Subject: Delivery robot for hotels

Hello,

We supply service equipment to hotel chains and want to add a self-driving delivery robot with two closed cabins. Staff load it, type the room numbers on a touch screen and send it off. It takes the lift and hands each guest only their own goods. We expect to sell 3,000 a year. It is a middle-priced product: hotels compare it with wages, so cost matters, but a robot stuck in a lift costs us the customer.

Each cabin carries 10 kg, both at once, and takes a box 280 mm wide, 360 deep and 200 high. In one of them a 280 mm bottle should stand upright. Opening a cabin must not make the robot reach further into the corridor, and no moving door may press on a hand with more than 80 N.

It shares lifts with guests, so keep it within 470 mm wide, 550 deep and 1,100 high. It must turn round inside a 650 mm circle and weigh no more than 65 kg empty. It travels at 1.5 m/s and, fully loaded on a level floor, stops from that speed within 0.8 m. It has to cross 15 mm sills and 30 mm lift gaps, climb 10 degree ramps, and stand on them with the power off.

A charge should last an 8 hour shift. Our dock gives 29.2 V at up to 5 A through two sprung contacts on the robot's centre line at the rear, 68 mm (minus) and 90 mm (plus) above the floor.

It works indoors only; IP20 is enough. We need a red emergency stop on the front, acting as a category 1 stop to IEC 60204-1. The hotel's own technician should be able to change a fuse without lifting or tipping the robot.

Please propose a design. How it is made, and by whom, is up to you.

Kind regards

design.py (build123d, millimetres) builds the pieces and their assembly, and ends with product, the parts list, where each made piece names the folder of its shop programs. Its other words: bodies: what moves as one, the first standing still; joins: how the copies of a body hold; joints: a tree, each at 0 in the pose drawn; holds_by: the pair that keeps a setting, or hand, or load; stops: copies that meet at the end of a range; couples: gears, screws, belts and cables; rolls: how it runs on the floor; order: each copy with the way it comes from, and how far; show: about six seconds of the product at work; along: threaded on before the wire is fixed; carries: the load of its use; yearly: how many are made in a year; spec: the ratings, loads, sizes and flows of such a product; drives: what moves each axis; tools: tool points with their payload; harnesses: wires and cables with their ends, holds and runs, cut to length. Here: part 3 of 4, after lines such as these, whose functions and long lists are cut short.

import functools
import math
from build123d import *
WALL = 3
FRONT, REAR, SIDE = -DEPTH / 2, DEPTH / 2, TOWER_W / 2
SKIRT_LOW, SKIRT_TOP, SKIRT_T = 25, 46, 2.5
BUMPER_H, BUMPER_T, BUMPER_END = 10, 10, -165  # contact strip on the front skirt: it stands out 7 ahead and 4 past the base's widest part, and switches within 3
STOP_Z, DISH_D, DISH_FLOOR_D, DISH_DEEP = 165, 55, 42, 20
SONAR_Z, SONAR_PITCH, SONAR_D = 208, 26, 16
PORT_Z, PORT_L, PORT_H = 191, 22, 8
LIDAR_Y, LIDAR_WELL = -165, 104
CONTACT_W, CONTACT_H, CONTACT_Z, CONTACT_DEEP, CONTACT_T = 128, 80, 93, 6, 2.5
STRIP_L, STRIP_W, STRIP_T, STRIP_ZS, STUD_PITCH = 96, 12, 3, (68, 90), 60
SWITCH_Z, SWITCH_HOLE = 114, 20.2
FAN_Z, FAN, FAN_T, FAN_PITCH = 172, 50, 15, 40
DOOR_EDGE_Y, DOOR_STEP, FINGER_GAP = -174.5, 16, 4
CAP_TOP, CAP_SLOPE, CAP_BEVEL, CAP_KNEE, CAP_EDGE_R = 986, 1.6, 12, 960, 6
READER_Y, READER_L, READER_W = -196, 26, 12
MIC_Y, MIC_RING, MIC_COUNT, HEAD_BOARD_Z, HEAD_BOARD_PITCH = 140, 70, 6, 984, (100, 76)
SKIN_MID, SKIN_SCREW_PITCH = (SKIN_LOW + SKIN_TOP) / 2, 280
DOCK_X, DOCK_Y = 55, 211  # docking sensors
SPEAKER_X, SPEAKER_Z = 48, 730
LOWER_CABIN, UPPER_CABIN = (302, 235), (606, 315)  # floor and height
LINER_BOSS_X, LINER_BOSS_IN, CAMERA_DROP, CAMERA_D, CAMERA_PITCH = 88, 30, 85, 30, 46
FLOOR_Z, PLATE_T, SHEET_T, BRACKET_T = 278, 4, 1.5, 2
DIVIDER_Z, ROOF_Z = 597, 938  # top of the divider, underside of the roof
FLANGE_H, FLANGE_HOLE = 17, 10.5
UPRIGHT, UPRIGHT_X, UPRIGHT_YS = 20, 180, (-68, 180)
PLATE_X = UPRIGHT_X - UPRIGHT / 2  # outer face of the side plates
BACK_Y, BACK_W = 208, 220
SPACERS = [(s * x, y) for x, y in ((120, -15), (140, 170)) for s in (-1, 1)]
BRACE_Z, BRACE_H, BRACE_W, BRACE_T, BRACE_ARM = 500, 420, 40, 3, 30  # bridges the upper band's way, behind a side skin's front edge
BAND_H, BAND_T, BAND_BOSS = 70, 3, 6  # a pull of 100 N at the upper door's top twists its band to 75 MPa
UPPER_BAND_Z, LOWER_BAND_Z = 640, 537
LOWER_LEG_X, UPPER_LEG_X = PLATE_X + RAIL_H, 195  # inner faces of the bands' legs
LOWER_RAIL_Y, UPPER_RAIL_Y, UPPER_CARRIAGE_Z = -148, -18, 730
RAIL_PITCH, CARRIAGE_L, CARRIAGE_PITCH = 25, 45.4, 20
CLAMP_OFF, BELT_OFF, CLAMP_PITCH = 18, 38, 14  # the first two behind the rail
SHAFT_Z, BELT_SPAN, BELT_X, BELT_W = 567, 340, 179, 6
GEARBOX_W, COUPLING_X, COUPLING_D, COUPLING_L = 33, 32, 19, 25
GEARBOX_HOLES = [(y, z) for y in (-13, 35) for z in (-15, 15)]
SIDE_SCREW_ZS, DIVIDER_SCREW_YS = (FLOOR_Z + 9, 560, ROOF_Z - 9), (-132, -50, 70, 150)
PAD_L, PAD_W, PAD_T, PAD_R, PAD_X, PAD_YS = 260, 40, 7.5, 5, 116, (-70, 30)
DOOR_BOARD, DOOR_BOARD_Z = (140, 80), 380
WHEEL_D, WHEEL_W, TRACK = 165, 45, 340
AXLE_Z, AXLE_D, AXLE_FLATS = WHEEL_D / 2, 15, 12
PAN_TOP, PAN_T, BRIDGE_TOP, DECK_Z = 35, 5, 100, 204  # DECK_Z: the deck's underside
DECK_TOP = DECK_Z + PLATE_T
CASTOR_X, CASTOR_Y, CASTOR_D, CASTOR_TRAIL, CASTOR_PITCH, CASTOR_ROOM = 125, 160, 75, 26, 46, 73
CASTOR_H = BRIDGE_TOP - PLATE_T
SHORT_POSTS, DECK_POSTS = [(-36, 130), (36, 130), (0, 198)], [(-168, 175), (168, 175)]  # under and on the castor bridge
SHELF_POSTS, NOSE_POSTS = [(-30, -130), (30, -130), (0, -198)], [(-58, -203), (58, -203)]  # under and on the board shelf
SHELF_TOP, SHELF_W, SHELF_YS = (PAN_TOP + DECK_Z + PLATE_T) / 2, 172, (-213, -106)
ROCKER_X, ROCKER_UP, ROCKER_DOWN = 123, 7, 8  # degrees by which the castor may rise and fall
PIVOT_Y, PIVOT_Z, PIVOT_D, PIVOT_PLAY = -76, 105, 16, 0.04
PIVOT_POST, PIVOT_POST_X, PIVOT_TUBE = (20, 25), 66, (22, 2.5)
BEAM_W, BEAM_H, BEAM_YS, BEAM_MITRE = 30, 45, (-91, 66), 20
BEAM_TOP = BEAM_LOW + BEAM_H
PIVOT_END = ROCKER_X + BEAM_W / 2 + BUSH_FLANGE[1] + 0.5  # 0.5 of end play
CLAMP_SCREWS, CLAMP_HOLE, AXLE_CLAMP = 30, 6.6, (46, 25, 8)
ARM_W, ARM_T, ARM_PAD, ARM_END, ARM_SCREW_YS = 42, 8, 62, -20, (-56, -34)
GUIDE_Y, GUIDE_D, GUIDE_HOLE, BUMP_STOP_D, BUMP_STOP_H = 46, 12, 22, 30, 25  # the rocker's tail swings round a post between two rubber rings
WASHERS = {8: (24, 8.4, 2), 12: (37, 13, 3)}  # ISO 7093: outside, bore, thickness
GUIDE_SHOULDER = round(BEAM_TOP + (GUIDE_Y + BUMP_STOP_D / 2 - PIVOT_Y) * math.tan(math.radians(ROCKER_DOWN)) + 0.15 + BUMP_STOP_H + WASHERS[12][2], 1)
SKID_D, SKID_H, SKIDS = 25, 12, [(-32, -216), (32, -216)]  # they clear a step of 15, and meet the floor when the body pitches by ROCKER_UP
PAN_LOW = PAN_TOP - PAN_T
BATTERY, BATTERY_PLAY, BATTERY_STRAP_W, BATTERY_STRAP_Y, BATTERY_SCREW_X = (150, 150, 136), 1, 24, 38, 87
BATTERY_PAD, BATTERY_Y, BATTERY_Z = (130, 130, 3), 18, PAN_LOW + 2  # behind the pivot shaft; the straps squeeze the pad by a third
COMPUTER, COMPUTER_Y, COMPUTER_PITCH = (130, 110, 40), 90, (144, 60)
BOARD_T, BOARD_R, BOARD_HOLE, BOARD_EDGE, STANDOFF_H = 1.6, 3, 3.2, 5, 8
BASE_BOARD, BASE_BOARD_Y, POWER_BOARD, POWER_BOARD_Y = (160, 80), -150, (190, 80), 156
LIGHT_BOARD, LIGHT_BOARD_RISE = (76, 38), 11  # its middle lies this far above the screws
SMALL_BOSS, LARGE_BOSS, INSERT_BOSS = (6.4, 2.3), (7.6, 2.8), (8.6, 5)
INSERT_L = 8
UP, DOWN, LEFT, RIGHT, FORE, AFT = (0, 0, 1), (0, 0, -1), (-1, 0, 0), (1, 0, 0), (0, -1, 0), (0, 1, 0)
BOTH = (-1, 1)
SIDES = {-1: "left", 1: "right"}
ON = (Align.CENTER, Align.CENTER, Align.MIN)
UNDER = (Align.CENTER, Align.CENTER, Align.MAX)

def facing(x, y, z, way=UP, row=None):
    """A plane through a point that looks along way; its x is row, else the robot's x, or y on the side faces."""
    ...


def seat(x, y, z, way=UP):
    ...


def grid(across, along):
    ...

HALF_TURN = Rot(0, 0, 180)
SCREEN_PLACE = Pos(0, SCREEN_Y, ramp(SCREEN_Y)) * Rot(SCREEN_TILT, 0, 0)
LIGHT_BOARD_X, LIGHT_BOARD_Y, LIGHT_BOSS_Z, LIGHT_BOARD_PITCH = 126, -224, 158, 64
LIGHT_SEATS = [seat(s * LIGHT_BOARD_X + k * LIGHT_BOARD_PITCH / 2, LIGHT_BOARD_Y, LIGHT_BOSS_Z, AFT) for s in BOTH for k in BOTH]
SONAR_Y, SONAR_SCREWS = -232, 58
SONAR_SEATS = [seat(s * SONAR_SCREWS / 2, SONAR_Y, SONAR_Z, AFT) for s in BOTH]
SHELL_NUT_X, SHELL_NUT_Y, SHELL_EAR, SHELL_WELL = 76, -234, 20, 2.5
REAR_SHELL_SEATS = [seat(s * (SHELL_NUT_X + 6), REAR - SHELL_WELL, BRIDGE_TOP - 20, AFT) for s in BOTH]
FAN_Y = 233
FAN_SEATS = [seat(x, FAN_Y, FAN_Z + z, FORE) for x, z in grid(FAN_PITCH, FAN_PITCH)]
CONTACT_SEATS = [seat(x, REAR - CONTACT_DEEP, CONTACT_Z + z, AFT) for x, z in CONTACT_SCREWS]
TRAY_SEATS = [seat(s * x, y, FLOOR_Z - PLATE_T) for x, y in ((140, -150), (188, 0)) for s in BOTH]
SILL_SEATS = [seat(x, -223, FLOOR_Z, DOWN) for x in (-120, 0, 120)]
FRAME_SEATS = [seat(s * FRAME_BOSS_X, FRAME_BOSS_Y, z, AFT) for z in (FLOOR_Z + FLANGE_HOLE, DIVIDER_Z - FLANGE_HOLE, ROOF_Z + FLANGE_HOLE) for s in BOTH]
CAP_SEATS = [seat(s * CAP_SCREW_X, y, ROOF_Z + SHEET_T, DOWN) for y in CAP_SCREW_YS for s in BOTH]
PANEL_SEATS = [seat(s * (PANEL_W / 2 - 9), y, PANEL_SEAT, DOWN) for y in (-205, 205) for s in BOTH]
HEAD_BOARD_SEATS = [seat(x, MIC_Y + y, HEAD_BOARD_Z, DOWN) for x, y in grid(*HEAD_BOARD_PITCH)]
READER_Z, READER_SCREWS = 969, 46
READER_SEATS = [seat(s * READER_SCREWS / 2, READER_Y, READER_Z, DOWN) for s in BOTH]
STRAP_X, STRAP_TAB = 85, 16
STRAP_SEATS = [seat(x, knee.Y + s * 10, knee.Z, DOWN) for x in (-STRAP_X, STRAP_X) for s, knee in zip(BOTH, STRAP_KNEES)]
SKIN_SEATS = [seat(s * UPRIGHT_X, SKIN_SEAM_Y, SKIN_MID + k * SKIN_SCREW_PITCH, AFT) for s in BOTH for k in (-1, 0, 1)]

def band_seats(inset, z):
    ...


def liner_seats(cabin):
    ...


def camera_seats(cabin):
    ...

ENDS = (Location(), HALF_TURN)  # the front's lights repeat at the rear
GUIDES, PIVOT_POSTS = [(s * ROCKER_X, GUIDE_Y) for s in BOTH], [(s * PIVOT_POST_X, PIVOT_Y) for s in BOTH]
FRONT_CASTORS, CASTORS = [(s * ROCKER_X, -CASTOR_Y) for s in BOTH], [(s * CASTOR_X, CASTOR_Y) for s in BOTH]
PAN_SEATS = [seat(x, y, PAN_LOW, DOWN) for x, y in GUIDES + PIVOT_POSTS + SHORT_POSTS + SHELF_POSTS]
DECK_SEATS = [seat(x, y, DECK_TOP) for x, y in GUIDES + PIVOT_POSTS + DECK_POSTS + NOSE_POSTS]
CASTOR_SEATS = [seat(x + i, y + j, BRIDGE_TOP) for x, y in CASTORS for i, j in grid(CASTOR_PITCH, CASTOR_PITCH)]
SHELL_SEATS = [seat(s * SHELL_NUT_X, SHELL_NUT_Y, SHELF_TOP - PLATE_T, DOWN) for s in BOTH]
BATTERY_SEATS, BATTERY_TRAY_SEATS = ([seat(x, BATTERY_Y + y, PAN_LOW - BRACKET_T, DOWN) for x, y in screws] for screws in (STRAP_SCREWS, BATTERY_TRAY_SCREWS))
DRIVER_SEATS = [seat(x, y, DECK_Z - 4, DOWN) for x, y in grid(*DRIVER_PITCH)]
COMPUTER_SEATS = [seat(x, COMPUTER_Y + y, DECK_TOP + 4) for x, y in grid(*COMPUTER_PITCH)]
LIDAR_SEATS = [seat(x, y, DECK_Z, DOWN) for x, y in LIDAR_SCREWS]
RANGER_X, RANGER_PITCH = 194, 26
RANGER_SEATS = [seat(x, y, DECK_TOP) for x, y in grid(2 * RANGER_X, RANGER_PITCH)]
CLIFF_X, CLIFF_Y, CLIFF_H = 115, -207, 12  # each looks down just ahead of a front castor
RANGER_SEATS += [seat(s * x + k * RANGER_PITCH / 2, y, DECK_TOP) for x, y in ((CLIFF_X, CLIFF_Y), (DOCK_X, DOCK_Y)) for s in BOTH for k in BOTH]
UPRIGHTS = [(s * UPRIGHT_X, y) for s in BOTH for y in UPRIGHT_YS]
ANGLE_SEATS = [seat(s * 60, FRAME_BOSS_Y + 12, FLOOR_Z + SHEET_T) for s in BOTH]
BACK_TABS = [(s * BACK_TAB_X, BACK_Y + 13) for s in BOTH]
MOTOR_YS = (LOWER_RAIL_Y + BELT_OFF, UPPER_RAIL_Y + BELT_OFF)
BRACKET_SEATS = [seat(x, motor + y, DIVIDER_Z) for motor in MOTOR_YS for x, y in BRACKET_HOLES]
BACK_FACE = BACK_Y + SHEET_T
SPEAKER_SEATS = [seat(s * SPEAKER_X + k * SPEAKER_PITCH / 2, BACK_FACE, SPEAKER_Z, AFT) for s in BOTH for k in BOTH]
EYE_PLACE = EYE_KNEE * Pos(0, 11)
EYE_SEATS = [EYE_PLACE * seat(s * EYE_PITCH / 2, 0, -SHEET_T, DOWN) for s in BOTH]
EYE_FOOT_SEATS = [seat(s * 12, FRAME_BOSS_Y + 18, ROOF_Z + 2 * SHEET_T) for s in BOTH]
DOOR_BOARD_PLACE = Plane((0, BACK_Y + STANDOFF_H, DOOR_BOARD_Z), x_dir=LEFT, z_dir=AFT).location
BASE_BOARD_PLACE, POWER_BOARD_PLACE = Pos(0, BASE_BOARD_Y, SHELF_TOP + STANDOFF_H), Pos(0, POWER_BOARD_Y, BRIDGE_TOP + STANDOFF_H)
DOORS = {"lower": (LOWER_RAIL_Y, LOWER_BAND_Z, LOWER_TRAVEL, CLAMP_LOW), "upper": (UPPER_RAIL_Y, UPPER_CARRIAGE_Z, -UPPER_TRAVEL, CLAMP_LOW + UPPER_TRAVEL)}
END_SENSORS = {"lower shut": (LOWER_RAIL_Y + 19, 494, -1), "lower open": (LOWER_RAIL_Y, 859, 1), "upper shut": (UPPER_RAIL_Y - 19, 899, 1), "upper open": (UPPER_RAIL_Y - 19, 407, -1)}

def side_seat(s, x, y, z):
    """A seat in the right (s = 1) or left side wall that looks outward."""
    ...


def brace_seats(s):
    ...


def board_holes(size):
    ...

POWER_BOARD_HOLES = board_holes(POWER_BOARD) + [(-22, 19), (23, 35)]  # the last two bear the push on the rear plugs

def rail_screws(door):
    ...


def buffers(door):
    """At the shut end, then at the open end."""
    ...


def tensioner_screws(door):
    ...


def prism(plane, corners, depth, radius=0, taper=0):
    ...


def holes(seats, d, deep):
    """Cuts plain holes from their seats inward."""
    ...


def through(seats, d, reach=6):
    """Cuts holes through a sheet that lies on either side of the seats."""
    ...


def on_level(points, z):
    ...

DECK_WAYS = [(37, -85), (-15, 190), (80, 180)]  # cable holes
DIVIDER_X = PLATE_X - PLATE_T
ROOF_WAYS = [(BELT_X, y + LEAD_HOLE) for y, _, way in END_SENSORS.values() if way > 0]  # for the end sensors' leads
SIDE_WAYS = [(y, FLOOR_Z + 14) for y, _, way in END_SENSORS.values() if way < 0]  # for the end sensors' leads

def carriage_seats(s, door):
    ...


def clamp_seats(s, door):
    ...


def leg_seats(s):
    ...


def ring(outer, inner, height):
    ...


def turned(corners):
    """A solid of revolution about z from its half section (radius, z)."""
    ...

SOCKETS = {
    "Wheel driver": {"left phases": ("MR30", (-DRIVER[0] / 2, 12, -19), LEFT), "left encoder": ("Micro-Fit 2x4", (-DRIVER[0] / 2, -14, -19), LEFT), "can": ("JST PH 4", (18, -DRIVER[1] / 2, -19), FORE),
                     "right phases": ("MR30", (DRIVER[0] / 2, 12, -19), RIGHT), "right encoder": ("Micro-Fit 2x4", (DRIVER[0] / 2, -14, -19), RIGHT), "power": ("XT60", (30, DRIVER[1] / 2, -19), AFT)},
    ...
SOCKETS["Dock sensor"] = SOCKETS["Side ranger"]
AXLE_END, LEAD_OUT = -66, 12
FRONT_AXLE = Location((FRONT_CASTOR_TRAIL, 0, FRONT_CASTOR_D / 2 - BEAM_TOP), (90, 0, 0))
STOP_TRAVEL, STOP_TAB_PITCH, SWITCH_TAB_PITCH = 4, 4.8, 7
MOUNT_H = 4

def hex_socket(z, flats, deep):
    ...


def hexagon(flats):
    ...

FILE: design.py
def make_button_screw(d, length):  # ISO 7380
    head, key = {3: (5.7, 2), 4: (7.6, 2.5), 5: (9.5, 3), 6: (10.5, 4), 8: (14, 5)}[d]
    high = 0.55 * d
    with BuildPart() as screw:
        add(turned([(0, -length), (0.38 * d, -length), (d / 2, 0.12 * d - length), (d / 2, 0), (head / 2, 0), (head / 2, 0.15 * high), (0.42 * head, 0.55 * high), (0.24 * head, high), (0, high)]))
        hex_socket(high, key, 0.6 * high)
    return screw.part


def make_cap_screw(d, length):  # ISO 4762
    head, key = {3: (5.5, 2.5), 6: (10, 5), 8: (13, 6)}[d]
    with BuildPart() as screw:
        add(turned([(0, -length), (0.38 * d, -length), (d / 2, 0.12 * d - length), (d / 2, 0), (head / 2, 0), (head / 2, d), (0, d)]))
        hex_socket(d, key, 0.55 * d)
    return screw.part


def make_tapping_screw(d, length):
    head, high = 1.9 * d, 0.83 * d
    with BuildPart() as screw:
        add(turned([(0, -length), (0.1 * d, -length), (d / 2, 0.8 * d - length), (d / 2, 0), (head / 2, 0), (head / 2, 0.58 * high), (head / 3, high), (0, high)]))
        with Locations((0, 0, high)):
            Box(d, 0.7, 1.4, align=UNDER, mode=Mode.SUBTRACT)
            Box(0.7, d, 1.4, align=UNDER, mode=Mode.SUBTRACT)
    return screw.part


def make_set_screw():  # ISO 4026 M4x5
    with BuildPart() as screw:
        add(turned([(0, -5), (1.5, -5), (2, -4.5), (2, 0), (0, 0)]))
        hex_socket(0, 2, 1.6)
    return screw.part


NUT_H, RING_T = 3.2, 0.8  # of an M4 nut and of a ring terminal


def make_nut():  # ISO 4032 M4
    with BuildPart() as nut:
        add(prism(Plane.XY, hexagon(7), NUT_H))
        through([seat(0, 0, 0)], 4)
    return nut.part


def make_lock_nut():  # ISO 7040 M5
    with BuildPart() as nut:
        add(prism(Plane.XY, hexagon(8), 4.7))
        Cylinder(3.5, 6.2, align=ON)
        through([seat(0, 0, 0)], 5, 7)
    return nut.part


def make_clinch_nut(d):
    body, high, shank = {3: (6.3, 1.5, 4.2), 4: (7.9, 2, 5.4)}[d]
    return turned([(d / 2, -0.9), (shank / 2, -0.9), (shank / 2, 0), (body / 2, 0), (body / 2, high), (d / 2, high)])


def make_clinch_standoff():
    return ring(4.2, 3, STANDOFF_H)


def make_insert():
    return turned([(2, 0), (INSERT_BOSS[1] / 2, 0), (INSERT_BOSS[1] / 2, -INSERT_L), (2, -INSERT_L)])


def make_stud():  # M4x16
    return turned([(0, 0), (2, 0), (2, 15.5), (1.5, 16), (0, 16)])


def make_hex_standoff():
    with BuildPart() as standoff:
        add(prism(Plane.XY, hexagon(5.5), STANDOFF_H))
        Cylinder(1.5, 6, align=UNDER)
        holes([seat(0, 0, STANDOFF_H)], 3, 6)
    return standoff.part


def make_slot_nut():
    """Its shoulders bear under the lips on z = 0; the slot runs along y. A sprung ball presses on the slot's floor and keeps it where it is put."""
    with BuildPart() as nut:
        add(prism(Plane.XZ.offset(-8.5), [(-2.9, 1.3), (-2.9, 0), (-5, 0), (-5, -2.1), (-4, -3.1), (4, -3.1), (5, -2.1), (5, 0), (2.9, 0), (2.9, 1.3)], 12))
        through([seat(0, 0, 0)], 4)
        with Locations((0, 5.5, -2.83)):
            Sphere(1.5)
    return nut.part


def make_washer(d):  # ISO 7093
    return ring(*WASHERS[d])


# ================================================================ what the plugs carry, from pin 1, and where the harnesses are tied
PINS = {
    "battery": ["GND", "PACK"],
    "drive": ["GND", "DRIVE"],
    "charge": ["GND", "CHARGE"],
    "computer": ["+24V_PC", "GND"],
    "tower": ["+24V", "DOORS", "CANH", "GND", "GND", "CANL"],
    "link": ["+24V", "GND", "RUN", "LIGHT", "CANH", "CANL", "ARM", "FREE", "DRIVE_IN", "DOCK_IN"],
    "supply": ["+24V", "GND"],
    "brake": ["BRAKE", "GND"],
    "light": ["+24V", "LIGHT"],
    "ranger": ["+5V", "BUS_A", "BUS_B", "GND"],
    "can": ["CANH", "CANL", "GND"],
    "driver": ["CANH", "CANL", "GND", "GO"],
    "usb": ["+5V", "D-", "D+", "GND"],
    "audio": ["VBUS", "D-", "D+", "GND"],
    **{f"{door.lower()} motor": [f"{door}_M1", "GND", f"{door}_A", f"{door}_B", "+3V3", f"{door}_M2"] for door in ("LOWER", "UPPER")},
    **{f"{side.lower()} speaker": [f"{side}_P", f"{side}_N"] for side in ("LEFT", "RIGHT")},
}
# all that a base shell carries ends in one plug, pin after pin
SHELL_LEADS = {
    "front": {"stop": ["+24V", "RUN", "+24V", "GO"], "sonar": ["+5V", "TRIGGER", "ECHO", "GND"], "left light": PINS["light"], "right light": PINS["light"], "strip": ["TOUCH", "GND"]},
    "rear": {"switch": ["ON", "KEY", "PUSH"], "fan": PINS["supply"], "left light": PINS["light"], "right light": PINS["light"]},
}
PINS |= {f"{end} shell": [net for nets in leads.values() for net in nets] for end, leads in SHELL_LEADS.items()}
LANE_X, LANE_ZS, SLOT_X, HUB_LEAD_X = 100, (430, 540, 660, 790), 42, TRACK / 2 + AXLE_END - 8
LINK_X, FLOOR_LANE_X, ROOF_LANE_X = 90, 150, 152

# the copy that carries the tie's mount, its place, the way it faces, the way of the bundle
TIES = {
    "deck": ("Deck-1", (DECK_WAYS[0][0], -40, DECK_TOP), UP, AFT),
    "plate": ("Side plate-2", (PLATE_X, SIDE_WAYS[0][0], 380), RIGHT, UP),
    "edge": ("Back plate-1", (102, BACK_FACE, 316), AFT, UP),
    "divider 1": ("Divider-1", (-55, 25, DIVIDER_Z - SHEET_T), DOWN, AFT),
    "divider 2": ("Divider-1", (-42, 152, DIVIDER_Z - SHEET_T), DOWN, (1, 2, 0)),
    "supply": ("Back plate-1", (0, BACK_FACE, 298), AFT, UP),
    "motors": ("Back plate-1", (32, BACK_FACE, 512), AFT, UP),
    **{f"link {n}": ("Deck-1", (LINK_X, y, DECK_TOP), UP, AFT) for n, y in enumerate((-25, 120), 1)},
    **{f"floor {n}": ("Floor plate-1", (FLOOR_LANE_X, y, FLOOR_Z), UP, AFT) for n, y in enumerate((-95, 0, 140), 1)},
    **{f"roof {n}": ("Roof-1", (ROOF_LANE_X, y, ROOF_Z + SHEET_T), UP, AFT) for n, y in enumerate((-100, 10, 100), 1)},
    "roof 4": ("Roof-1", (90, 170, ROOF_Z + SHEET_T), UP, (-1, 1, 0)),
    "front low": ("Front shell-1", (0, FRONT + WALL, 60), AFT, UP),
    "front": ("Front shell-1", (0, FRONT + WALL, 105), AFT, UP),
    "rear right": ("Rear shell-1", (80, REAR - WALL, 130), FORE, RIGHT),
    "rear": ("Rear shell-1", (-90, REAR - WALL, 120), FORE, RIGHT),
}
for s, side in SIDES.items():
    TIES |= {
        f"{side} hub": ("Deck-1", (s * HUB_LEAD_X, 48, DECK_Z), DOWN, AFT),
        f"{side} brake": ("Deck-1", (s * 112, 100, DECK_Z), DOWN, AFT),
        f"front {side}": ("Front shell-1", (s * 95, FRONT + WALL, 105), AFT, (2 * s, 0, 1)),
        f"{side} ranger 1": ("Deck-1", (s * 182, -68, DECK_Z), DOWN, (s, 2, 0)),
        f"{side} ranger 2": ("Deck-1", (s * 115, -135, DECK_Z), DOWN, (2 * s, 1, 0)),
        f"{side} dock 1": ("Deck-1", (s * 182, 68, DECK_Z), DOWN, (-s, 2, 0)),
        f"{side} dock 2": ("Deck-1", (s * 116, 160, DECK_Z), DOWN, (-s, 3, 0)),
        f"{side} foot": ("Back plate-1", (s * 56, BACK_FACE, 305), AFT, (s, 0, 1)),
        **{f"{side} {n}": ("Back plate-1", (s * LANE_X, BACK_FACE, z), AFT, UP) for n, z in enumerate(LANE_ZS, 1)},
        f"{side} top": ("Back plate-1", (s * 60, BACK_FACE, 900), AFT, (-s, 0, 2)),
    }

# ================================================================ every copy's place, in the order of assembly
# Machine screws and set screws come with a locking patch on their threads
# Clinch nuts, studs and standoffs are pressed into their sheets after plating, but stand in the order where they are first needed
# The rear shell comes off on two screws from behind, 300 on its lead, and bares the fuses and the battery's plug. The front shell's
# two screws and the battery's four face the floor. The rear skin bares the door board and frees the side skins, behind which lie
# belts, tensioners, end sensors and the screws of the head. With the lower liner out, a door motor comes off its slid-back couplings.
class Plan:
    """Records where each copy sits, what it moves with, what holds it, and the step that puts it there."""

    def __init__(self):
        self.places, self.bodies, self.joins, self.order, self.ties = {}, {"chassis": []}, [], [], {}
        self.steps = self.order

    def copy(self, piece, place=Location(), body="chassis"):
        self.places.setdefault(piece, []).append(place)
        name = f"{piece}-{len(self.places[piece])}"
        self.bodies.setdefault(body, []).append(name)
        return name

    def step(self, names, way=None, travel=30, **words):
        self.steps.append({"put": names, **({"from": [round(v, 4) for v in way], "travel": travel} if way is not None and self.steps else {}), **words})

    def put(self, piece, places=Location(), way=None, travel=30, body="chassis", join=None):
        """Each copy comes from way, or along its own z; join is (kind, the copy that holds it)."""
        names = []
        for place in [places] if isinstance(places, Location) else places:
            names.append(self.copy(piece, place, body))
            self.step(names[-1:], way or tuple(place.z_axis.direction), travel)
            if join:
                self.joins.append([names[-1], join[1], join[0]])
        return names[0] if isinstance(places, Location) else names

    def mounts(self, host):
        """Sticks on the cable tie mounts that belong to this copy."""
        for name, (carrier, at, way, along) in TIES.items():
            if carrier == host:
                place = Plane(at, x_dir=Vector(along).cross(Vector(way)), z_dir=way).location
                self.ties[name] = self.put("Tie mount", place, travel=8, join=("glue", host))

    def aside(self, group):
        self.steps = []
        self.order.append({"group": group, "steps": self.steps})

    def bring(self, group, way, travel, into_main=True):
        if into_main:
            self.steps = self.order
        self.step(["@" + group], way, travel)


def raised(seats, by):
    return [place * Pos(0, 0, by) for place in seats]


def behind(seats, by):
    """The same axes, from the far side of what is screwed."""
    return [place * Pos(0, 0, -by) * Rot(180, 0, 0) for place in seats]


def on_shaft(s, x, y, z=SHAFT_Z):
    """Like side_seat, with the flats and set screws turned down."""
    return Plane((s * x, y, z), x_dir=DOWN, z_dir=(s, 0, 0)).location


def fit_board(plan, piece, place, screws):
    seats = [place * Pos(x, y) for x, y in screws]
    plan.put("Hex standoff", raised(seats, -STANDOFF_H))
    plan.put(piece, place)
    plan.put("Screw M3x6", raised(seats, BOARD_T))


def build_rockers(plan):
    for s, side in SIDES.items():
        body = f"{side} carrier"
        plan.aside(body)
        carrier = plan.put("Wheel carrier", Pos(s * ROCKER_X, 0, AXLE_Z), body=body)
        plan.put("Bush", [seat(s * ROCKER_X + k * BEAM_W / 2, PIVOT_Y, PIVOT_Z, (k, 0, 0)) for k in BOTH], body=body, join=("press", carrier))
    plan.aside("rockers")
    plan.put("Pivot shaft", seat(-PIVOT_END, PIVOT_Y, PIVOT_Z, RIGHT))
    for n, (s, side) in enumerate(SIDES.items(), 1):
        body, x, out = f"{side} carrier", s * ROCKER_X, (s, 0, 0)
        plan.put("Pivot post", Pos(s * PIVOT_POST_X, PIVOT_Y, PAN_TOP), out, 100)
        plan.put("Set screw", seat(s * PIVOT_POST_X, PIVOT_Y - (PIVOT_D - PIVOT_PLAY) / 2 - 5, PIVOT_Z, FORE))
        plan.put("Pivot tube", side_seat(s, PIVOT_POST_X + PIVOT_POST[0] / 2, PIVOT_Y, PIVOT_Z), travel=80)
        plan.bring(body, out, 50, into_main=False)
        end = side_seat(s, PIVOT_END, PIVOT_Y, PIVOT_Z)
        plan.put("Washer M8", end)
        plan.put("Screw M8x12", raised([end], WASHERS[8][2]))
        hub = side_seat(s, TRACK / 2, 0, AXLE_Z) * HALF_TURN
        plan.step([plan.copy("Hub stator", hub, body), plan.copy("Hub rotor", hub, f"{side} wheel"), plan.copy("Hub tyre", hub, f"{side} wheel")], DOWN, 60)
        plan.put("Axle clamp", Pos(x, 0, AXLE_Z - (AXLE_FLATS + AXLE_CLAMP[2]) / 2) * Rot(0, 0, 90), DOWN, body=body)
        plan.put("Cap screw M6x20", [seat(x, k * CLAMP_SCREWS / 2, AXLE_Z - AXLE_FLATS / 2 - AXLE_CLAMP[2], DOWN) for k in BOTH], body=body)
        plan.put("Castor arm", Pos(x, 0, BEAM_TOP), body=body)
        plan.put("Screw M8x20", [seat(x, y, BEAM_TOP + ARM_T) for y in ARM_SCREW_YS], body=body)
        swivel = Pos(x, -CASTOR_Y, BEAM_TOP) * Rot(0, 0, 90)
        plan.step([plan.copy("Front castor plate", swivel, body), plan.copy("Front castor fork", swivel, f"castor {n}"), plan.copy("Front castor wheel", swivel * FRONT_AXLE, f"castor {n} wheel")], DOWN)
        plan.put("Screw M5x10", [swivel * seat(i, j, -2, DOWN) for i, j in grid(CASTOR_PITCH, CASTOR_PITCH)], travel=15, body=body)


def build_running_gear(plan):
    plan.put("Pan")
    plan.put("Skid", [seat(x, y, PAN_LOW, DOWN) for x, y in SKIDS])
    rings = plan.put("Bump stop", on_level(GUIDES, PAN_TOP))
    build_rockers(plan)
    plan.bring("rockers", UP, 100)
    washers = on_level(GUIDES, GUIDE_SHOULDER - WASHERS[12][2])
    rings += plan.put("Bump stop", raised(washers, -BUMP_STOP_H))
    plan.put("Washer M12", washers)
    posts = plan.put("Guide post", on_level(GUIDES, PAN_TOP), travel=150)
    plan.joins += [[name, post, "press"] for name, post in zip(rings, 2 * posts)]
    plan.put("Short post", on_level(SHORT_POSTS, PAN_TOP))
    plan.put("Shelf post", on_level(SHELF_POSTS, PAN_TOP))
    plan.put("Screw M6x16", PAN_SEATS)

    plan.aside("shelf")
    plan.put("Board shelf")
    plan.put("Shelf post", on_level(NOSE_POSTS, SHELF_TOP))
    plan.put("Screw M6x16", behind(on_level(NOSE_POSTS, SHELF_TOP), PLATE_T))
    plan.bring("shelf", UP, 120)
    plan.put("Screw M6x16", on_level(SHELF_POSTS, SHELF_TOP))

    plan.aside("bridge")
    bridge = plan.put("Castor bridge")
    plan.put("Clinch nut M4", behind(REAR_SHELL_SEATS, WALL + PLATE_T), travel=10, join=("press", bridge))
    plan.put("Deck post", on_level(DECK_POSTS, BRIDGE_TOP))
    plan.put("Screw M6x16", behind(on_level(DECK_POSTS, BRIDGE_TOP), PLATE_T))
    for n, (x, y) in enumerate(CASTORS, 3):
        swivel, body = Pos(x, y, CASTOR_H) * Rot(0, 0, 90), f"castor {n}"
        wheels = [plan.copy("Castor wheel", swivel * Pos(CASTOR_TRAIL, 0, CASTOR_D / 2 - CASTOR_H) * Rot(s * 90, 0, 0), f"{body} {side} wheel") for s, side in SIDES.items()]
        plan.step([plan.copy("Castor plate", swivel), plan.copy("Castor hood", swivel, body), *wheels], DOWN)
    for nut in behind(CASTOR_SEATS, PLATE_T + 2):  # held from the side in an open spanner
        plan.put("Lock nut M5", nut, RIGHT if (abs(nut.position.X) > CASTOR_X) == (nut.position.X > 0) else LEFT, 15)
    plan.put("Screw M5x16", CASTOR_SEATS)
    plan.bring("bridge", UP, 120)
    plan.put("Screw M6x16", on_level(SHORT_POSTS, BRIDGE_TOP))


def build_base_electrics(plan):
    fit_board(plan, "Base board", BASE_BOARD_PLACE, board_holes(BASE_BOARD))
    fit_board(plan, "Power board", POWER_BOARD_PLACE, POWER_BOARD_HOLES)
    plan.aside("deck")
    plan.put("Deck")
    plan.put("Deck grommet", on_level(DECK_WAYS, DECK_TOP))
    plan.put("Front spacer", on_level(SPACERS[:2], DECK_TOP))
    plan.put("Rear spacer", on_level(SPACERS[2:], DECK_TOP))
    plan.put("Screw M8x16", behind(on_level(SPACERS, DECK_TOP), PLATE_T))
    plan.put("Wheel driver", Pos(0, 0, DECK_Z), DOWN)
    plan.put("Computer", Pos(0, COMPUTER_Y, DECK_TOP))
    plan.put("Screw M4x8", DRIVER_SEATS + COMPUTER_SEATS)
    plan.put("Lidar", Pos(0, LIDAR_Y, DECK_TOP))
    plan.put("Side ranger", [end * side_seat(1, RANGER_X, 0, PORT_Z) for end in ENDS], DOWN)
    plan.put("Cliff sensor", [Pos(s * CLIFF_X, CLIFF_Y, DECK_Z) for s in BOTH], DOWN)
    plan.put("Dock sensor", [facing(s * DOCK_X, DOCK_Y, PORT_Z, AFT, LEFT).location for s in BOTH], DOWN)
    plan.put("Screw M3x10", LIDAR_SEATS + RANGER_SEATS)
    plan.mounts("Deck-1")
    plan.bring("deck", UP, 80)
    plan.put("Screw M6x16", DECK_SEATS)


def fit_battery(plan):
    plan.aside("battery")
    tray = plan.put("Battery tray", Pos(0, BATTERY_Y, PAN_LOW - BRACKET_T))
    plan.put("Battery pad", Pos(0, BATTERY_Y, PAN_LOW), join=("glue", tray))
    plan.put("Battery", Pos(0, BATTERY_Y, BATTERY_Z), travel=40)
    for k, s in enumerate(BOTH):
        strap = plan.put("Battery strap", Pos(0, BATTERY_Y + s * BATTERY_STRAP_Y, PAN_LOW), travel=150)
        plan.put("Clinch nut M4", behind(BATTERY_SEATS[k::2], BRACKET_T + SHEET_T), join=("press", strap))
    plan.put("Screw M4x8", BATTERY_SEATS)
    plan.bring("battery", DOWN, 150)
    plan.put("Screw M4x8", BATTERY_TRAY_SEATS)


def build_base_shells(plan):
    for end, name, way in zip(ENDS, ("Front shell", "Rear shell"), (FORE, AFT)):
        plan.aside(name.lower())
        shell, inward = plan.put(name), tuple(-v for v in way)
        for lens in ("Right lens", "Left lens"):
            plan.put(lens, end, way, join=("glue", shell))
        plan.put("Skirt", end, inward, 260, join=("glue", shell))
        plan.put("Light board", [end * seat(s * LIGHT_BOARD_X, LIGHT_BOARD_Y + BOARD_T, LIGHT_BOSS_Z + LIGHT_BOARD_RISE, FORE) for s in BOTH], inward)
        plan.put("Tapping screw 2.9x8", raised([end * place for place in LIGHT_SEATS], BOARD_T))
        if way == FORE:
            plan.put("Contact strip", way=FORE, travel=90, join=("glue", "Skirt-1"))
            plan.put("Nut M4", [Pos(s * SHELL_NUT_X, SHELL_NUT_Y, SHELF_TOP + 2.5) * Rot(0, 0, 90) for s in BOTH], inward, 15)
            plan.put("Sonar", seat(0, SONAR_Y, SONAR_Z, FORE), AFT)
            plan.put("Tapping screw 2.9x8", raised(SONAR_SEATS, BOARD_T))
            button = seat(0, FRONT + DISH_DEEP, STOP_Z, FORE)
            plan.step([plan.copy("Stop body", button), plan.copy("Stop head", button, "stop button")], FORE, 60)
            plan.put("Stop nut", behind([button], WALL), travel=40)
            plan.put("Tag", way=FORE, join=("glue", shell))
        else:
            panel = Plane((0, REAR - CONTACT_DEEP, CONTACT_Z), x_dir=LEFT, z_dir=AFT).location
            plan.put("Contact panel", panel)
            plan.put("Tapping screw 2.9x9.5", raised(CONTACT_SEATS, CONTACT_T))
            for z in STRIP_ZS:
                strip = plan.put("Charging strip", panel * Pos(0, z - CONTACT_Z, CONTACT_T))
                studs = [panel * Pos(s * STUD_PITCH / 2, z - CONTACT_Z) for s in BOTH]
                plan.put("Stud M4x16", behind(studs, -CONTACT_T - STRIP_T), AFT, join=("press", strip))
                plan.put("Nut M4", behind(studs, 0), travel=15)
            plan.put("Nut M4", behind([panel * Pos(STUD_PITCH / 2, z - CONTACT_Z) for z in STRIP_ZS], NUT_H + RING_T), travel=15)  # each ring terminal lies between two nuts
            switch = panel * Pos(0, SWITCH_Z - CONTACT_Z, CONTACT_T)
            plan.step([plan.copy("Power switch", switch), plan.copy("Switch rocker", switch)], AFT)
            plan.joins.append(["Power switch-1", "Contact panel-1", "snap"])
            plan.put("Fan", seat(0, FAN_Y, FAN_Z, FORE))
            plan.put("Tapping screw 2.9x22", raised(FAN_SEATS, FAN_T))
        plan.mounts(shell)
        plan.bring(name.lower(), way, 300)
        plan.put("Screw M4x10", SHELL_SEATS if way == FORE else REAR_SHELL_SEATS)


def build_tower_side(plan, s):
    plan.aside(f"{SIDES[s]} side")
    plate = plan.put("Side plate", Plane.YZ.offset(s * (PLATE_X - PLATE_T / 2) - PLATE_T / 2).location)
    for y in UPRIGHT_YS:
        plan.put("Upright", Pos(s * UPRIGHT_X, y, FLOOR_Z), (s, 0, 0))
        seats = [seat(s * DIVIDER_X, y, z, (-s, 0, 0)) for z in SIDE_SCREW_ZS]
        plan.put("Slot nut", raised(seats, -PLATE_T - 1.6), UP, ROOF_Z - FLOOR_Z)
        plan.put("Screw M4x8", seats)
    plan.put("Slot nut", raised([place for place in SKIN_SEATS if place.position.X * s > 0], -WALL - 1.6), UP, ROOF_Z - FLOOR_Z)
    plan.put("Slot nut", raised(brace_seats(s), -BRACE_T - 1.6), UP, ROOF_Z - FLOOR_Z)
    for door, (y, z, travel, _) in DOORS.items():
        track = plan.copy(f"{door.title()} rail", side_seat(s, PLATE_X, y, z + travel / 2))
        carriage = plan.copy(f"{door.title()} carriage", side_seat(s, PLATE_X, y, z), f"{door} door")
        plan.step([track, carriage], (s, 0, 0))
        for hole in rail_screws(door):
            plan.put("Cap screw M3x8", side_seat(s, PLATE_X + 4, *hole))
            if abs(hole[1] - z) < CARRIAGE_L / 2:
                plan.steps[-1]["aside"] = {carriage: [0, 0, travel / 4]}
        plan.put("Buffer", [side_seat(s, PLATE_X, *p) for p in buffers(door)])
        bearing = seat(s * DIVIDER_X, y + BELT_OFF, SHAFT_Z, (-s, 0, 0))
        rings = [plan.copy("Bearing outer", bearing), plan.copy("Bearing inner", bearing, f"{door} shaft")]
        plan.step(rings, (-s, 0, 0))
        plan.joins.append([rings[0], plate, "press"])
        idler = (y + BELT_OFF, SHAFT_Z + BELT_SPAN)
        plan.put("Tensioner", side_seat(s, PLATE_X, *idler))
        plan.put("Screw M4x8", [side_seat(s, PLATE_X + PLATE_T, *p) for p in tensioner_screws(door)])
        plan.put("Idler", on_shaft(s, BELT_X, *idler), body=f"{door} {SIDES[s]} idler")
        plan.put("Idler screw", side_seat(s, PLATE_X + PLATE_T, *idler))
    if s > 0:
        plan.put("End sensor", [side_seat(s, PLATE_X, y, z) * Rot(0, 0, 90 - 90 * way) for y, z, way in END_SENSORS.values()])
        plan.put("Cap screw M3x8", [side_seat(s, PLATE_X + 4.5, y, z) for y, z, _ in END_SENSORS.values()])
        plan.put("Side grommet", [side_seat(s, PLATE_X, y, z) for y, z in SIDE_WAYS])
    plan.mounts(plate)


def build_tower_frame(plan):
    for s in BOTH:
        build_tower_side(plan, s)
    plan.aside("tower")
    divider = plan.put("Divider")
    flange_seats = [side_seat(s, PLATE_X, y, DIVIDER_Z - FLANGE_HOLE) for s in BOTH for y in DIVIDER_SCREW_YS]
    plan.put("Clinch nut M4", behind(flange_seats, PLATE_T + SHEET_T), join=("press", divider))
    plan.mounts(divider)
    for n, (door, y) in enumerate(zip(DOORS, MOTOR_YS)):
        body = f"{door} shaft"
        bracket = plan.put("Motor bracket", Pos(0, y, SHAFT_Z), DOWN)
        plan.put("Clinch nut M3", behind(BRACKET_SEATS[2 * n : 2 * n + 2], SHEET_T + BRACKET_T), join=("press", bracket))
        plan.put("Screw M3x6", BRACKET_SEATS[2 * n : 2 * n + 2])
        plan.step([plan.copy("Door motor", side_seat(1, 0, y, SHAFT_Z)), plan.copy("Motor shaft", on_shaft(1, 0, y), body)], LEFT)
        plan.put("Screw M4x8", [side_seat(1, GEARBOX_W / 2 + BRACKET_T, y + i, SHAFT_Z + j) for i, j in GEARBOX_HOLES])
        plan.put("Coupling", [on_shaft(s, COUPLING_X, y) for s in BOTH], body=body)
        plan.put("Half shaft", [on_shaft(s, 0, y) for s in BOTH], body=body)
        plan.put("Set screw", [seat(s * (COUPLING_X + k * 6), y, SHAFT_Z - 8, DOWN) for s in BOTH for k in BOTH], body=body)
    for s, side in SIDES.items():
        plan.bring(f"{side} side", (s, 0, 0), 60, into_main=False)
    plan.put("Screw M4x8", flange_seats)
    for door, (y, _, _, clamp_z) in DOORS.items():
        for s in BOTH:
            plan.put("Pulley", on_shaft(s, BELT_X, y + BELT_OFF), body=f"{door} shaft")
            plan.put("Set screw", seat(s * (BELT_X + 8), y + BELT_OFF, SHAFT_Z - 8, DOWN), body=f"{door} shaft")
            plan.put("Belt clamp", side_seat(s, LOWER_LEG_X, y + CLAMP_OFF, clamp_z), body=f"{door} door")
            plan.step([plan.copy("Belt", side_seat(s, BELT_X, y + BELT_OFF, SHAFT_Z + BELT_SPAN / 2))], in_place="wound")  # endless: slipped over both wheels with the tensioner slack
    for s, end in zip((1, -1), ENDS):
        carrier = plan.put("Door carrier", Pos(0, UPPER_RAIL_Y) * end, (s, 0, 0), body="upper door")
        plan.put("Clinch nut M4", behind(leg_seats(s), BAND_T + BRACKET_T), travel=5, body="upper door", join=("press", carrier))
        plan.put("Screw M3x5", carriage_seats(s, "upper"), body="upper door")
        plan.put("Screw M3x8", clamp_seats(s, "upper"), body="upper door")
    plan.put("Floor plate", way=DOWN)
    roof = plan.put("Roof")
    plan.put("Clinch nut M3", behind(EYE_FOOT_SEATS, 2 * SHEET_T), travel=5, join=("press", roof))
    plan.put("Screw M5x16", behind(on_level(UPRIGHTS, FLOOR_Z), PLATE_T) + on_level(UPRIGHTS, ROOF_Z + SHEET_T))
    plan.put("Frame angle")
    plan.put("Screw M4x8", ANGLE_SEATS)
    plan.put("Cabin frame", way=FORE, travel=80)
    plan.put("Sill", way=FORE, travel=100)
    plan.put("Tapping screw 3.5x9.5", raised(FRAME_SEATS, SHEET_T))
    plan.put("Tapping screw 3.5x13", raised(SILL_SEATS, PLATE_T))
    plan.put("Tray", way=DOWN)
    plan.put("Tapping screw 3.5x13", raised(TRAY_SEATS, PLATE_T))
    plan.put("Roof grommet", on_level(ROOF_WAYS, ROOF_Z + SHEET_T))
    plan.put("Camera bracket")
    plan.put("Screw M3x6", EYE_FOOT_SEATS)
    plan.put("Depth camera", EYE_PLACE)
    plan.put("Screw M3x6", EYE_SEATS)
    plan.mounts("Floor plate-1")
    plan.mounts("Roof-1")
    plan.bring("tower", UP, 80)
    plan.put("Screw M8x16", on_level(SPACERS, FLOOR_Z))


def build_cabins(plan):
    on_floor = [Pos(0, y, FLOOR_Z) for y in PAD_YS]
    on_divider = [Pos(s * PAD_X, 0, DIVIDER_Z) * Rot(0, 0, 90) for s in BOTH]  # by its flanges, so that cargo doesn't press the motors down
    for name, cabin, pads, plate, layers in (("Lower", LOWER_CABIN, on_floor, "Floor plate-1", 3), ("Upper", UPPER_CABIN, on_divider, "Divider-1", 1)):
        for place in pads:
            host = plate
            for k in range(layers):
                host = plan.put("Liner pad", place * Pos(0, 0, k * PAD_T), join=("glue", host))
        plan.put(f"{name} liner", way=AFT, travel=460)
        plan.put("Cabin camera", Plane((0, BACK_Y, sum(cabin) - CAMERA_DROP), x_dir=RIGHT, z_dir=AFT).location)
        plan.put("Tapping screw 2.9x8", raised(camera_seats(cabin), 2))
    plan.aside("back")
    plate = plan.put("Back plate")
    posts = [DOOR_BOARD_PLACE * Pos(x, y) for x, y in board_holes(DOOR_BOARD)]
    plan.put("Clinch standoff", raised(posts, -STANDOFF_H), FORE, join=("press", plate))
    plan.put("Clinch nut M3", behind(SPEAKER_SEATS, SHEET_T), join=("press", plate))
    plan.put("Clinch nut M4", behind(on_level(BACK_TABS, ROOF_Z), SHEET_T), travel=10, join=("press", plate))
    plan.put("Back grommet", seat(0, BACK_FACE, SHAFT_Z, AFT))
    plan.put("Door board", DOOR_BOARD_PLACE)
    plan.put("Speaker", [seat(s * SPEAKER_X, BACK_FACE, SPEAKER_Z, AFT) for s in BOTH])
    plan.put("Screw M3x6", raised(posts, BOARD_T) + raised(SPEAKER_SEATS, 2))
    plan.mounts(plate)
    plan.bring("back", AFT, 60)
    plan.put("Screw M4x8", on_level(BACK_TABS, FLOOR_Z + SHEET_T) + on_level(BACK_TABS, ROOF_Z + SHEET_T))
    plan.put("Tapping screw 3.5x9.5", raised(liner_seats(LOWER_CABIN) + liner_seats(UPPER_CABIN), SHEET_T))


def hang_doors(plan):
    for door, inset, z in (("lower", DOOR_STEP, LOWER_BAND_Z), ("upper", 0, UPPER_BAND_Z)):
        body = f"{door} door"
        plan.aside(body)
        panel = plan.put(body.capitalize(), body=body)
        plan.put(f"{door.title()} band", way=AFT, travel=80, body=body)
        plan.put("Tapping screw 2.9x9.5", raised(band_seats(inset, z), BAND_T), body=body)
        if door == "upper":
            plan.put("Fascia", way=FORE, body=body, join=("glue", panel))
        else:
            plan.put("Door edge", way=DOWN, body=body, join=("glue", panel))
        plan.bring(body, FORE, 260)
        for s in BOTH:
            if door == "upper":
                plan.put("Screw M4x8", leg_seats(s), body=body)
            else:
                plan.put("Screw M3x6", carriage_seats(s, door), body=body)
                plan.put("Screw M3x8", clamp_seats(s, door), body=body)
    for s in BOTH:
        plan.put("Skin brace", Pos(0, 0, BRACE_Z) * Rot(0, 90 - 90 * s, 0), (s, 0, 0))
        plan.put("Screw M4x8", brace_seats(s))


def close_tower(plan):
    plan.aside("head")
    plan.put("Screen panel")
    plan.step([plan.copy("Screen", SCREEN_PLACE), plan.copy("Screen glass", SCREEN_PLACE)], DOWN, 50)
    plan.joins.append(["Screen glass-1", "Screen-1", "glue"])
    plan.put("Screen strap", [Pos(s * STRAP_X, 0) for s in BOTH], DOWN)
    plan.put("Head board", seat(0, MIC_Y, HEAD_BOARD_Z, DOWN))
    plan.put("Fingerprint reader", Pos(0, READER_Y, READER_Z), DOWN)
    plan.put("Tapping screw 2.9x8", raised(STRAP_SEATS, SHEET_T) + raised(HEAD_BOARD_SEATS, BOARD_T) + raised(READER_SEATS, 2))
    cap = plan.put("Cap", way=DOWN, travel=70)
    plan.put("Insert", CAP_SEATS, join=("press", cap))  # knurled, and melted in
    plan.put("Tapping screw 2.9x9.5", raised(PANEL_SEATS, WALL))
    plan.put("Antenna", [Pos(0, 0, CAP_TOP - WALL) * Rot(CAP_SLOPE, 0, 0) * seat(s * 170, 40, 0, DOWN) for s in BOTH], join=("glue", cap))
    plan.bring("head", UP, 80)
    plan.put("Screw M4x8", raised(CAP_SEATS, SHEET_T))
    for s in BOTH:
        plan.step([plan.copy("Side skin", Pos(0, 0, SKIN_MID) * Rot(0, 90 - 90 * s, 0))], path=[[0, 6, 0], [60 * s, 0, 0]])
    plan.put("Rear skin", way=AFT, travel=80)
    plan.put("Screw M4x10", raised(SKIN_SEATS, WALL), travel=50)


plan = Plan()
for stage in (build_running_gear, build_base_electrics, build_tower_frame, build_cabins, hang_doors, close_tower, fit_battery, build_base_shells):
    stage(plan)


def copies(piece, shape):
    return [place * shape for place in plan.places[piece]]


# ================================================================ harnesses
# Rails, all from the 25.6 V pack through the 20 A fuse of the power board; rated torque at top speed and all else draw 16 A:
#   MAIN        behind the main relay, which the rocker switch pulls in
#   DOORS       from MAIN, fuse 3 A, behind the stop relay: to the door board's bridges (0.45 A at most), the drive relay's coil and the precharge
#   DRIVE       behind the drive relay, which closes once 10 ohms have charged it; 16 A, 30 A peak, to the wheel driver
#   BRAKE       from DOORS through the brake relay, or from the rocker switch at "push"; 2 x 0.35 A lift the wheels' spring brakes
#   +24V_PC     from MAIN, fuse 3 A, to the computer; 0.8 A
#   +24V_TOWER  from MAIN, fuse 2 A, to the door board, end sensors, head board and screen; 0.9 A
#   +24V        from MAIN, fuse 1 A, to the base board, lights and fan; 0.3 A
#   +5V, +3V3   made on the base, door and head boards, 1 A and 0.2 A; the computer and the screen feed their USB ports
#   CHARGE      from the dock's strips, 29.2 V 5 A, through a 7.5 A fuse and two diodes; the base board reads it as "docked"
# Stop button, category 1 of IEC 60204-1: one contact (GO) opens the wheel driver's stop input, and it brakes from 1.5 m/s in 0.9 s and
# 0.66 m while a running door backs off. The other (RUN) drops the stop relay 1.2 s later, and with it DOORS, DRIVE and BRAKE. The base
# board reads both contacts and DRIVE, and doesn't arm again if DRIVE has stayed up. Without power the brakes hold 145 N, a slope of 10 degrees.
# Hub motors and their encoders: wheel driver; their brakes: power board; all by the hub leads. Door motors and their encoders: door
# board, by the door motors' harness. End sensors: door board, by the right riser and the low sensors' harness. Rangers, cliff and dock
# sensors: base board, on one RS485 bus. Sonar, contact strip, front lights, stop button: base board, by the front shell's harness. Fan,
# rear lights, switch: power board, by the rear shell's. The pack's gauge: CAN. Lidar and depth camera: computer. Cabin cameras,
# fingerprint reader and the head board's USB audio: screen. Speakers: head board.
COLOURS = ("white", "yellow", "green", "blue", "orange", "violet", "grey", "brown")


def on_board(board, ref, number=1, **words):
    return {"board": f"{board} board-{number}", "ref": ref, **words}


def on_unit(piece, number, by, at, out, row=None, **words):
    """An end on a copy, given in that piece's own coordinates."""
    mouth = Plane(plan.places[piece][number - 1] * facing(*at, out, row).location)
    vectors = {"at": mouth.origin, "out": mouth.z_dir, "row": mouth.x_dir}
    return {"on": f"{piece}-{number}", "by": by, **{key: [round(v, 3) for v in vector] for key, vector in vectors.items()}, **words}


def in_socket(piece, name, number=1, **words):
    return on_unit(piece, number, *SOCKETS[piece][name], **words)

def pin_to_pin(nets, amps):
    """Net, pin, colour and current of each wire: red for a supply, black for its return."""
    for pin, net in enumerate(nets, 1):
        supply = net[0] == "+" or net in ("PACK", "DRIVE", "CHARGE", "BRAKE")
        loaded = supply or net in ("GND", "DOORS", "LIGHT") or net.endswith(("_M1", "_M2", "_P", "_N", "_U", "_V", "_W"))
        yield net, str(pin), "red" if supply else "black" if net == "GND" else COLOURS[pin % len(COLOURS)], amps if loaded else 0.04


def wires(first, second, nets, size, amps):
    return [[net, f"{first}.{pin}", f"{second}.{pin}", f"{size} {colour}", load] for net, pin, colour, load in pin_to_pin(nets, amps)]


def cable(first, second, kind, d, amps, nets=None):
    cores = {"cores": [[net, pin, pin, colour, load] for net, pin, colour, load in pin_to_pin(nets, amps)]} if nets else {"amps": amps}
    return {"kind": kind, "d": d, "from": first, "to": second, **cores}


def covered(cover, *via):
    return {"via": list(via), "cover": cover}


def harness(name, after, ends, runs, wires=(), cables=(), bundle=4, holds=None):
    holds = dict(holds or {})
    for run in runs:
        for stop in run["via"] if isinstance(run, dict) else run:
            if stop in TIES:
                host, at, way, along = TIES[stop]
                holds[stop] = {"tie": plan.ties[stop], "at": tuple(Vector(at) + Vector(way) * (MOUNT_H + bundle / 2)), "along": along}
                if host == "Back plate-1":
                    holds[stop]["after"] = "@back"
    return {"name": name, "after": after, "ends": ends, "holds": holds, "runs": runs, "wires": list(wires), "cables": list(cables)}


def link(name, after, first, second, via, nets, size, amps, cover=None, **words):
    """Wires from plug to plug, pin for pin."""
    run = ["a", *via, "b"]
    return harness(name, after, {"a": first, "b": second}, [covered(cover, *run) if cover else run], wires("a", "b", nets, size, amps), **words)


def end_sensor(name):
    return on_unit("End sensor", list(END_SENSORS).index(name) + 1, "lead", (0, 5, 2.5), AFT)


def sensor_cable(sensor, plug, number):
    return cable(sensor, plug, "3x0.14 cable", 2.6, 0.02, ["+24V", f"END{number}", "GND"])


def base_harnesses():
    yield link("Battery lead", "@battery", in_socket("Battery", "power"), on_board("Power", "J1"), [120, (-22, 138, 172), (-52, 140, 182)], PINS["battery"], "AWG12 silicone", 19)
    yield link("Battery gauge", "@battery", in_socket("Battery", "data"), on_board("Power", "J7"), [125, (14, 150, 160)], PINS["can"], "AWG26", 0.05, "twisted")
    yield link("Base link", "@deck", on_board("Base", "J1"), on_board("Power", "J8"), [160, (48, -104, 178), (42, -85, DECK_Z), (64, -66, 218), "link 1", 147, "link 2", 150, (86, 160, 217), (*DECK_WAYS[2], DECK_Z)], PINS["link"], "AWG24", 0.3, "braid", bundle=5)
    yield link("Drive supply", "@deck", on_board("Power", "J2"), in_socket("Wheel driver", "power"), [105, (38, 108, 180)], PINS["drive"], "AWG12 silicone", 16)
    yield link("Driver bus", "@deck", on_board("Base", "J5", keyed="numbered sleeve"), in_socket("Wheel driver", "can"), [105, (14, -100, 178)], PINS["driver"], "AWG26", 0.05, "twisted")
    yield link("Computer bus", "@deck", on_board("Base", "J4"), in_socket("Computer", "base"), [130, (36, -106, 178), (*DECK_WAYS[0], DECK_Z), "deck", 80], PINS["can"], "AWG26", 0.05, "twisted", bundle=2.5)
    yield link("Computer supply", "@deck", on_board("Power", "J5"), in_socket("Computer", "power"), [135, (-20, 186, DECK_Z), (-20, 174, 228)], PINS["computer"], "AWG20", 0.8, "twisted")
    yield harness("Lidar cable", "@deck", {"a": in_socket("Lidar", "usb"), "b": in_socket("Computer", "lidar")}, [["a", 115, (-8, -42, 218), "b"]], cables=[cable("a", "b", "USB cable", 3.5, 0.4)])
    for n, (s, side) in enumerate(SIDES.items(), 1):
        ends = {"motor": on_unit("Hub stator", n, "lead", (-LEAD_OUT, 0, AXLE_END - 8), LEFT), "phases": in_socket("Wheel driver", f"{side} phases"), "encoder": in_socket("Wheel driver", f"{side} encoder")}
        ends["brake"] = on_board("Power", f"J{8 + n}")
        runs = [covered("sleeve", "motor", 200, (s * HUB_LEAD_X, 60, 95), (s * HUB_LEAD_X, 98, 140), (s * HUB_LEAD_X, 80, 186), f"{side} hub"), [f"{side} hub", 52, "phases"], [f"{side} hub", 85, (s * HUB_LEAD_X, 5, 192), "encoder"]]
        runs.append([f"{side} hub", 112, (s * 102, 26, 186), (s * 108, 48, 178), f"{side} brake", 105, "brake"])
        phases = wires("motor", "phases", [f"{side.upper()}_{phase}" for phase in "UVW"], "AWG16 silicone", 8)
        signals = wires("motor", "encoder", ["+5V", "GND", *(f"{side.upper()}_{line}" for line in ("A", "B", "H1", "H2", "H3", "NTC"))], "AWG28 silicone", 0.05)
        signals += wires("motor", "brake", PINS["brake"], "AWG24 silicone", 0.35)
        for pin, wire in enumerate(signals, len(phases) + 1):
            wire[1] = f"motor.{pin}"
        yield harness(f"{side.title()} hub lead", "@deck", ends, runs, phases + signals, bundle=8)
        via = [55, f"{side} ranger 1", 100, f"{side} ranger 2", 90, (s * 82, -146, 182)]
        yield link(f"{side.title()} ranger", "@deck", in_socket("Side ranger", "in" if s > 0 else "out", 3 - n), on_board("Base", f"J{7 + n}", keyed="numbered sleeve"), via, PINS["ranger"], "AWG26", 0.05, "twisted", bundle=2.5)
        yield link(f"{side.title()} cliff sensor", "@deck", in_socket("Cliff sensor", "plug", n), on_board("Base", f"J{5 + n}", keyed="numbered sleeve"), [100, (s * 95, -176, 188)], PINS["ranger"], "AWG26", 0.05, "twisted")
        via, socket = [55, f"{side} dock 1", 118, f"{side} dock 2", 88], "out" if s > 0 else "in"
        yield link(f"{side.title()} dock sensor", "@deck", in_socket("Side ranger", socket, 3 - n), in_socket("Dock sensor", "in" if s > 0 else "out", n), via, PINS["ranger"], "AWG26", 0.05, "twisted", bundle=2.5)


def shell_wires(end):
    leads = [wire for name, nets in SHELL_LEADS[end].items() for wire in wires(name, "board", nets, "AWG22" if name in ("stop", "switch") else "AWG26", 0.07)]
    return [[net, start, f"board.{pin}", size, 0.7 if net in ("KEY", "PUSH") else amps] for pin, (net, start, _, size, amps) in enumerate(leads, 1)]


def shell_harnesses():
    """Each is tied inside its shell, and has a loop of 400 over the boards, so that it is plugged while the shell stands 300 off."""
    ends = {"board": on_board("Base", "J2"), "stop": on_unit("Stop body", 1, "spade 2.8", (0, 0, -33), DOWN, pitch=STOP_TAB_PITCH), "sonar": in_socket("Sonar", "plug")}
    ends |= {"strip": on_unit("Contact strip", 1, "lead", (0, FRONT + WALL, SKIRT_LOW + BUMPER_H / 2), AFT), "left light": on_board("Light", "J1", 1), "right light": on_board("Light", "J1", 2)}
    runs = [
        covered("braid", "front", 400, (-22, -218, 143), (-38, -185, 165), (-52, -125, 175), (-36, -85, 175), (-8, -90, 180), (8, -130, 190), (28, -162, 190), "board"),
        ["strip", 34, "front low", 105, (18, -236, 90), (22, -236, 116), (9, -236, 125), "front"],
        ["front", 150, (8, -215, 140), (4, -165, 143), (0, -152, 155), "stop"],
        ["front", 115, (34, -228, 140), (34, -226, 175), "sonar"],
        *(["front", 112, (s * 22, -232, 128), (s * 60, -234, 106), f"front {side}", 68, f"{side} light"] for s, side in SIDES.items()),
    ]
    yield harness("Front shell", "Tag-1", ends, runs, shell_wires("front"), bundle=7)

    ends = {net: {"on": f"Stud M4x16-{2 * n}", "by": "ring M4", "at": (-STUD_PITCH / 2, REAR - CONTACT_DEEP - NUT_H, z), "out": (-0.6, 0, 0.8), "row": FORE} for n, (net, z) in enumerate(zip(("minus", "plus"), STRIP_ZS), 1)}
    ends |= {"board": on_board("Power", "J4"), "inlet": on_board("Power", "J3"), "switch": on_unit("Power switch", 1, "spade 4.8", (0, 0, -18), DOWN, pitch=SWITCH_TAB_PITCH)}
    ends |= {"fan": on_unit("Fan", 1, "lead", (-FAN / 2, -12, 8), LEFT), "left light": on_board("Light", "J1", 4), "right light": on_board("Light", "J1", 3)}
    runs = [
        covered("braid", "rear", 330, (-135, 205, 118), (-148, 150, 118), (-140, 112, 145), (-122, 118, 178), (-105, 165, 180), "fork"),
        ["fork", 70, "inlet"],
        ["fork", 85, "board"],
        ["minus", 85, (-50, 224, 95), "rear"],
        ["plus", 66, "rear"],
        ["switch", 125, (-12, 200, 132), (-45, 218, 132), "rear"],
        ["fan", 90, "rear"],
        ["left light", 60, "rear"],
        ["right light", 62, "rear right", 185, (45, 230, 140), (-45, 230, 140), "rear"],
    ]
    leads = [["GND", "minus.1", "inlet.1", "AWG18 silicone black", 5], ["CHARGE", "plus.1", "inlet.2", "AWG18 silicone red", 5]]
    yield harness("Rear shell", "Fan-1", ends, runs, shell_wires("rear") + leads, bundle=7, holds={"fork": {"at": (-92, 180, 178), "along": (2, 1, 0)}})


def lane(side):
    """The runs from tie to tie up one side of the back plate."""
    return [[f"{side} {n}", high - low + 1, f"{side} {n + 1}"] for n, (low, high) in enumerate(zip(LANE_ZS, LANE_ZS[1:]), 1)]
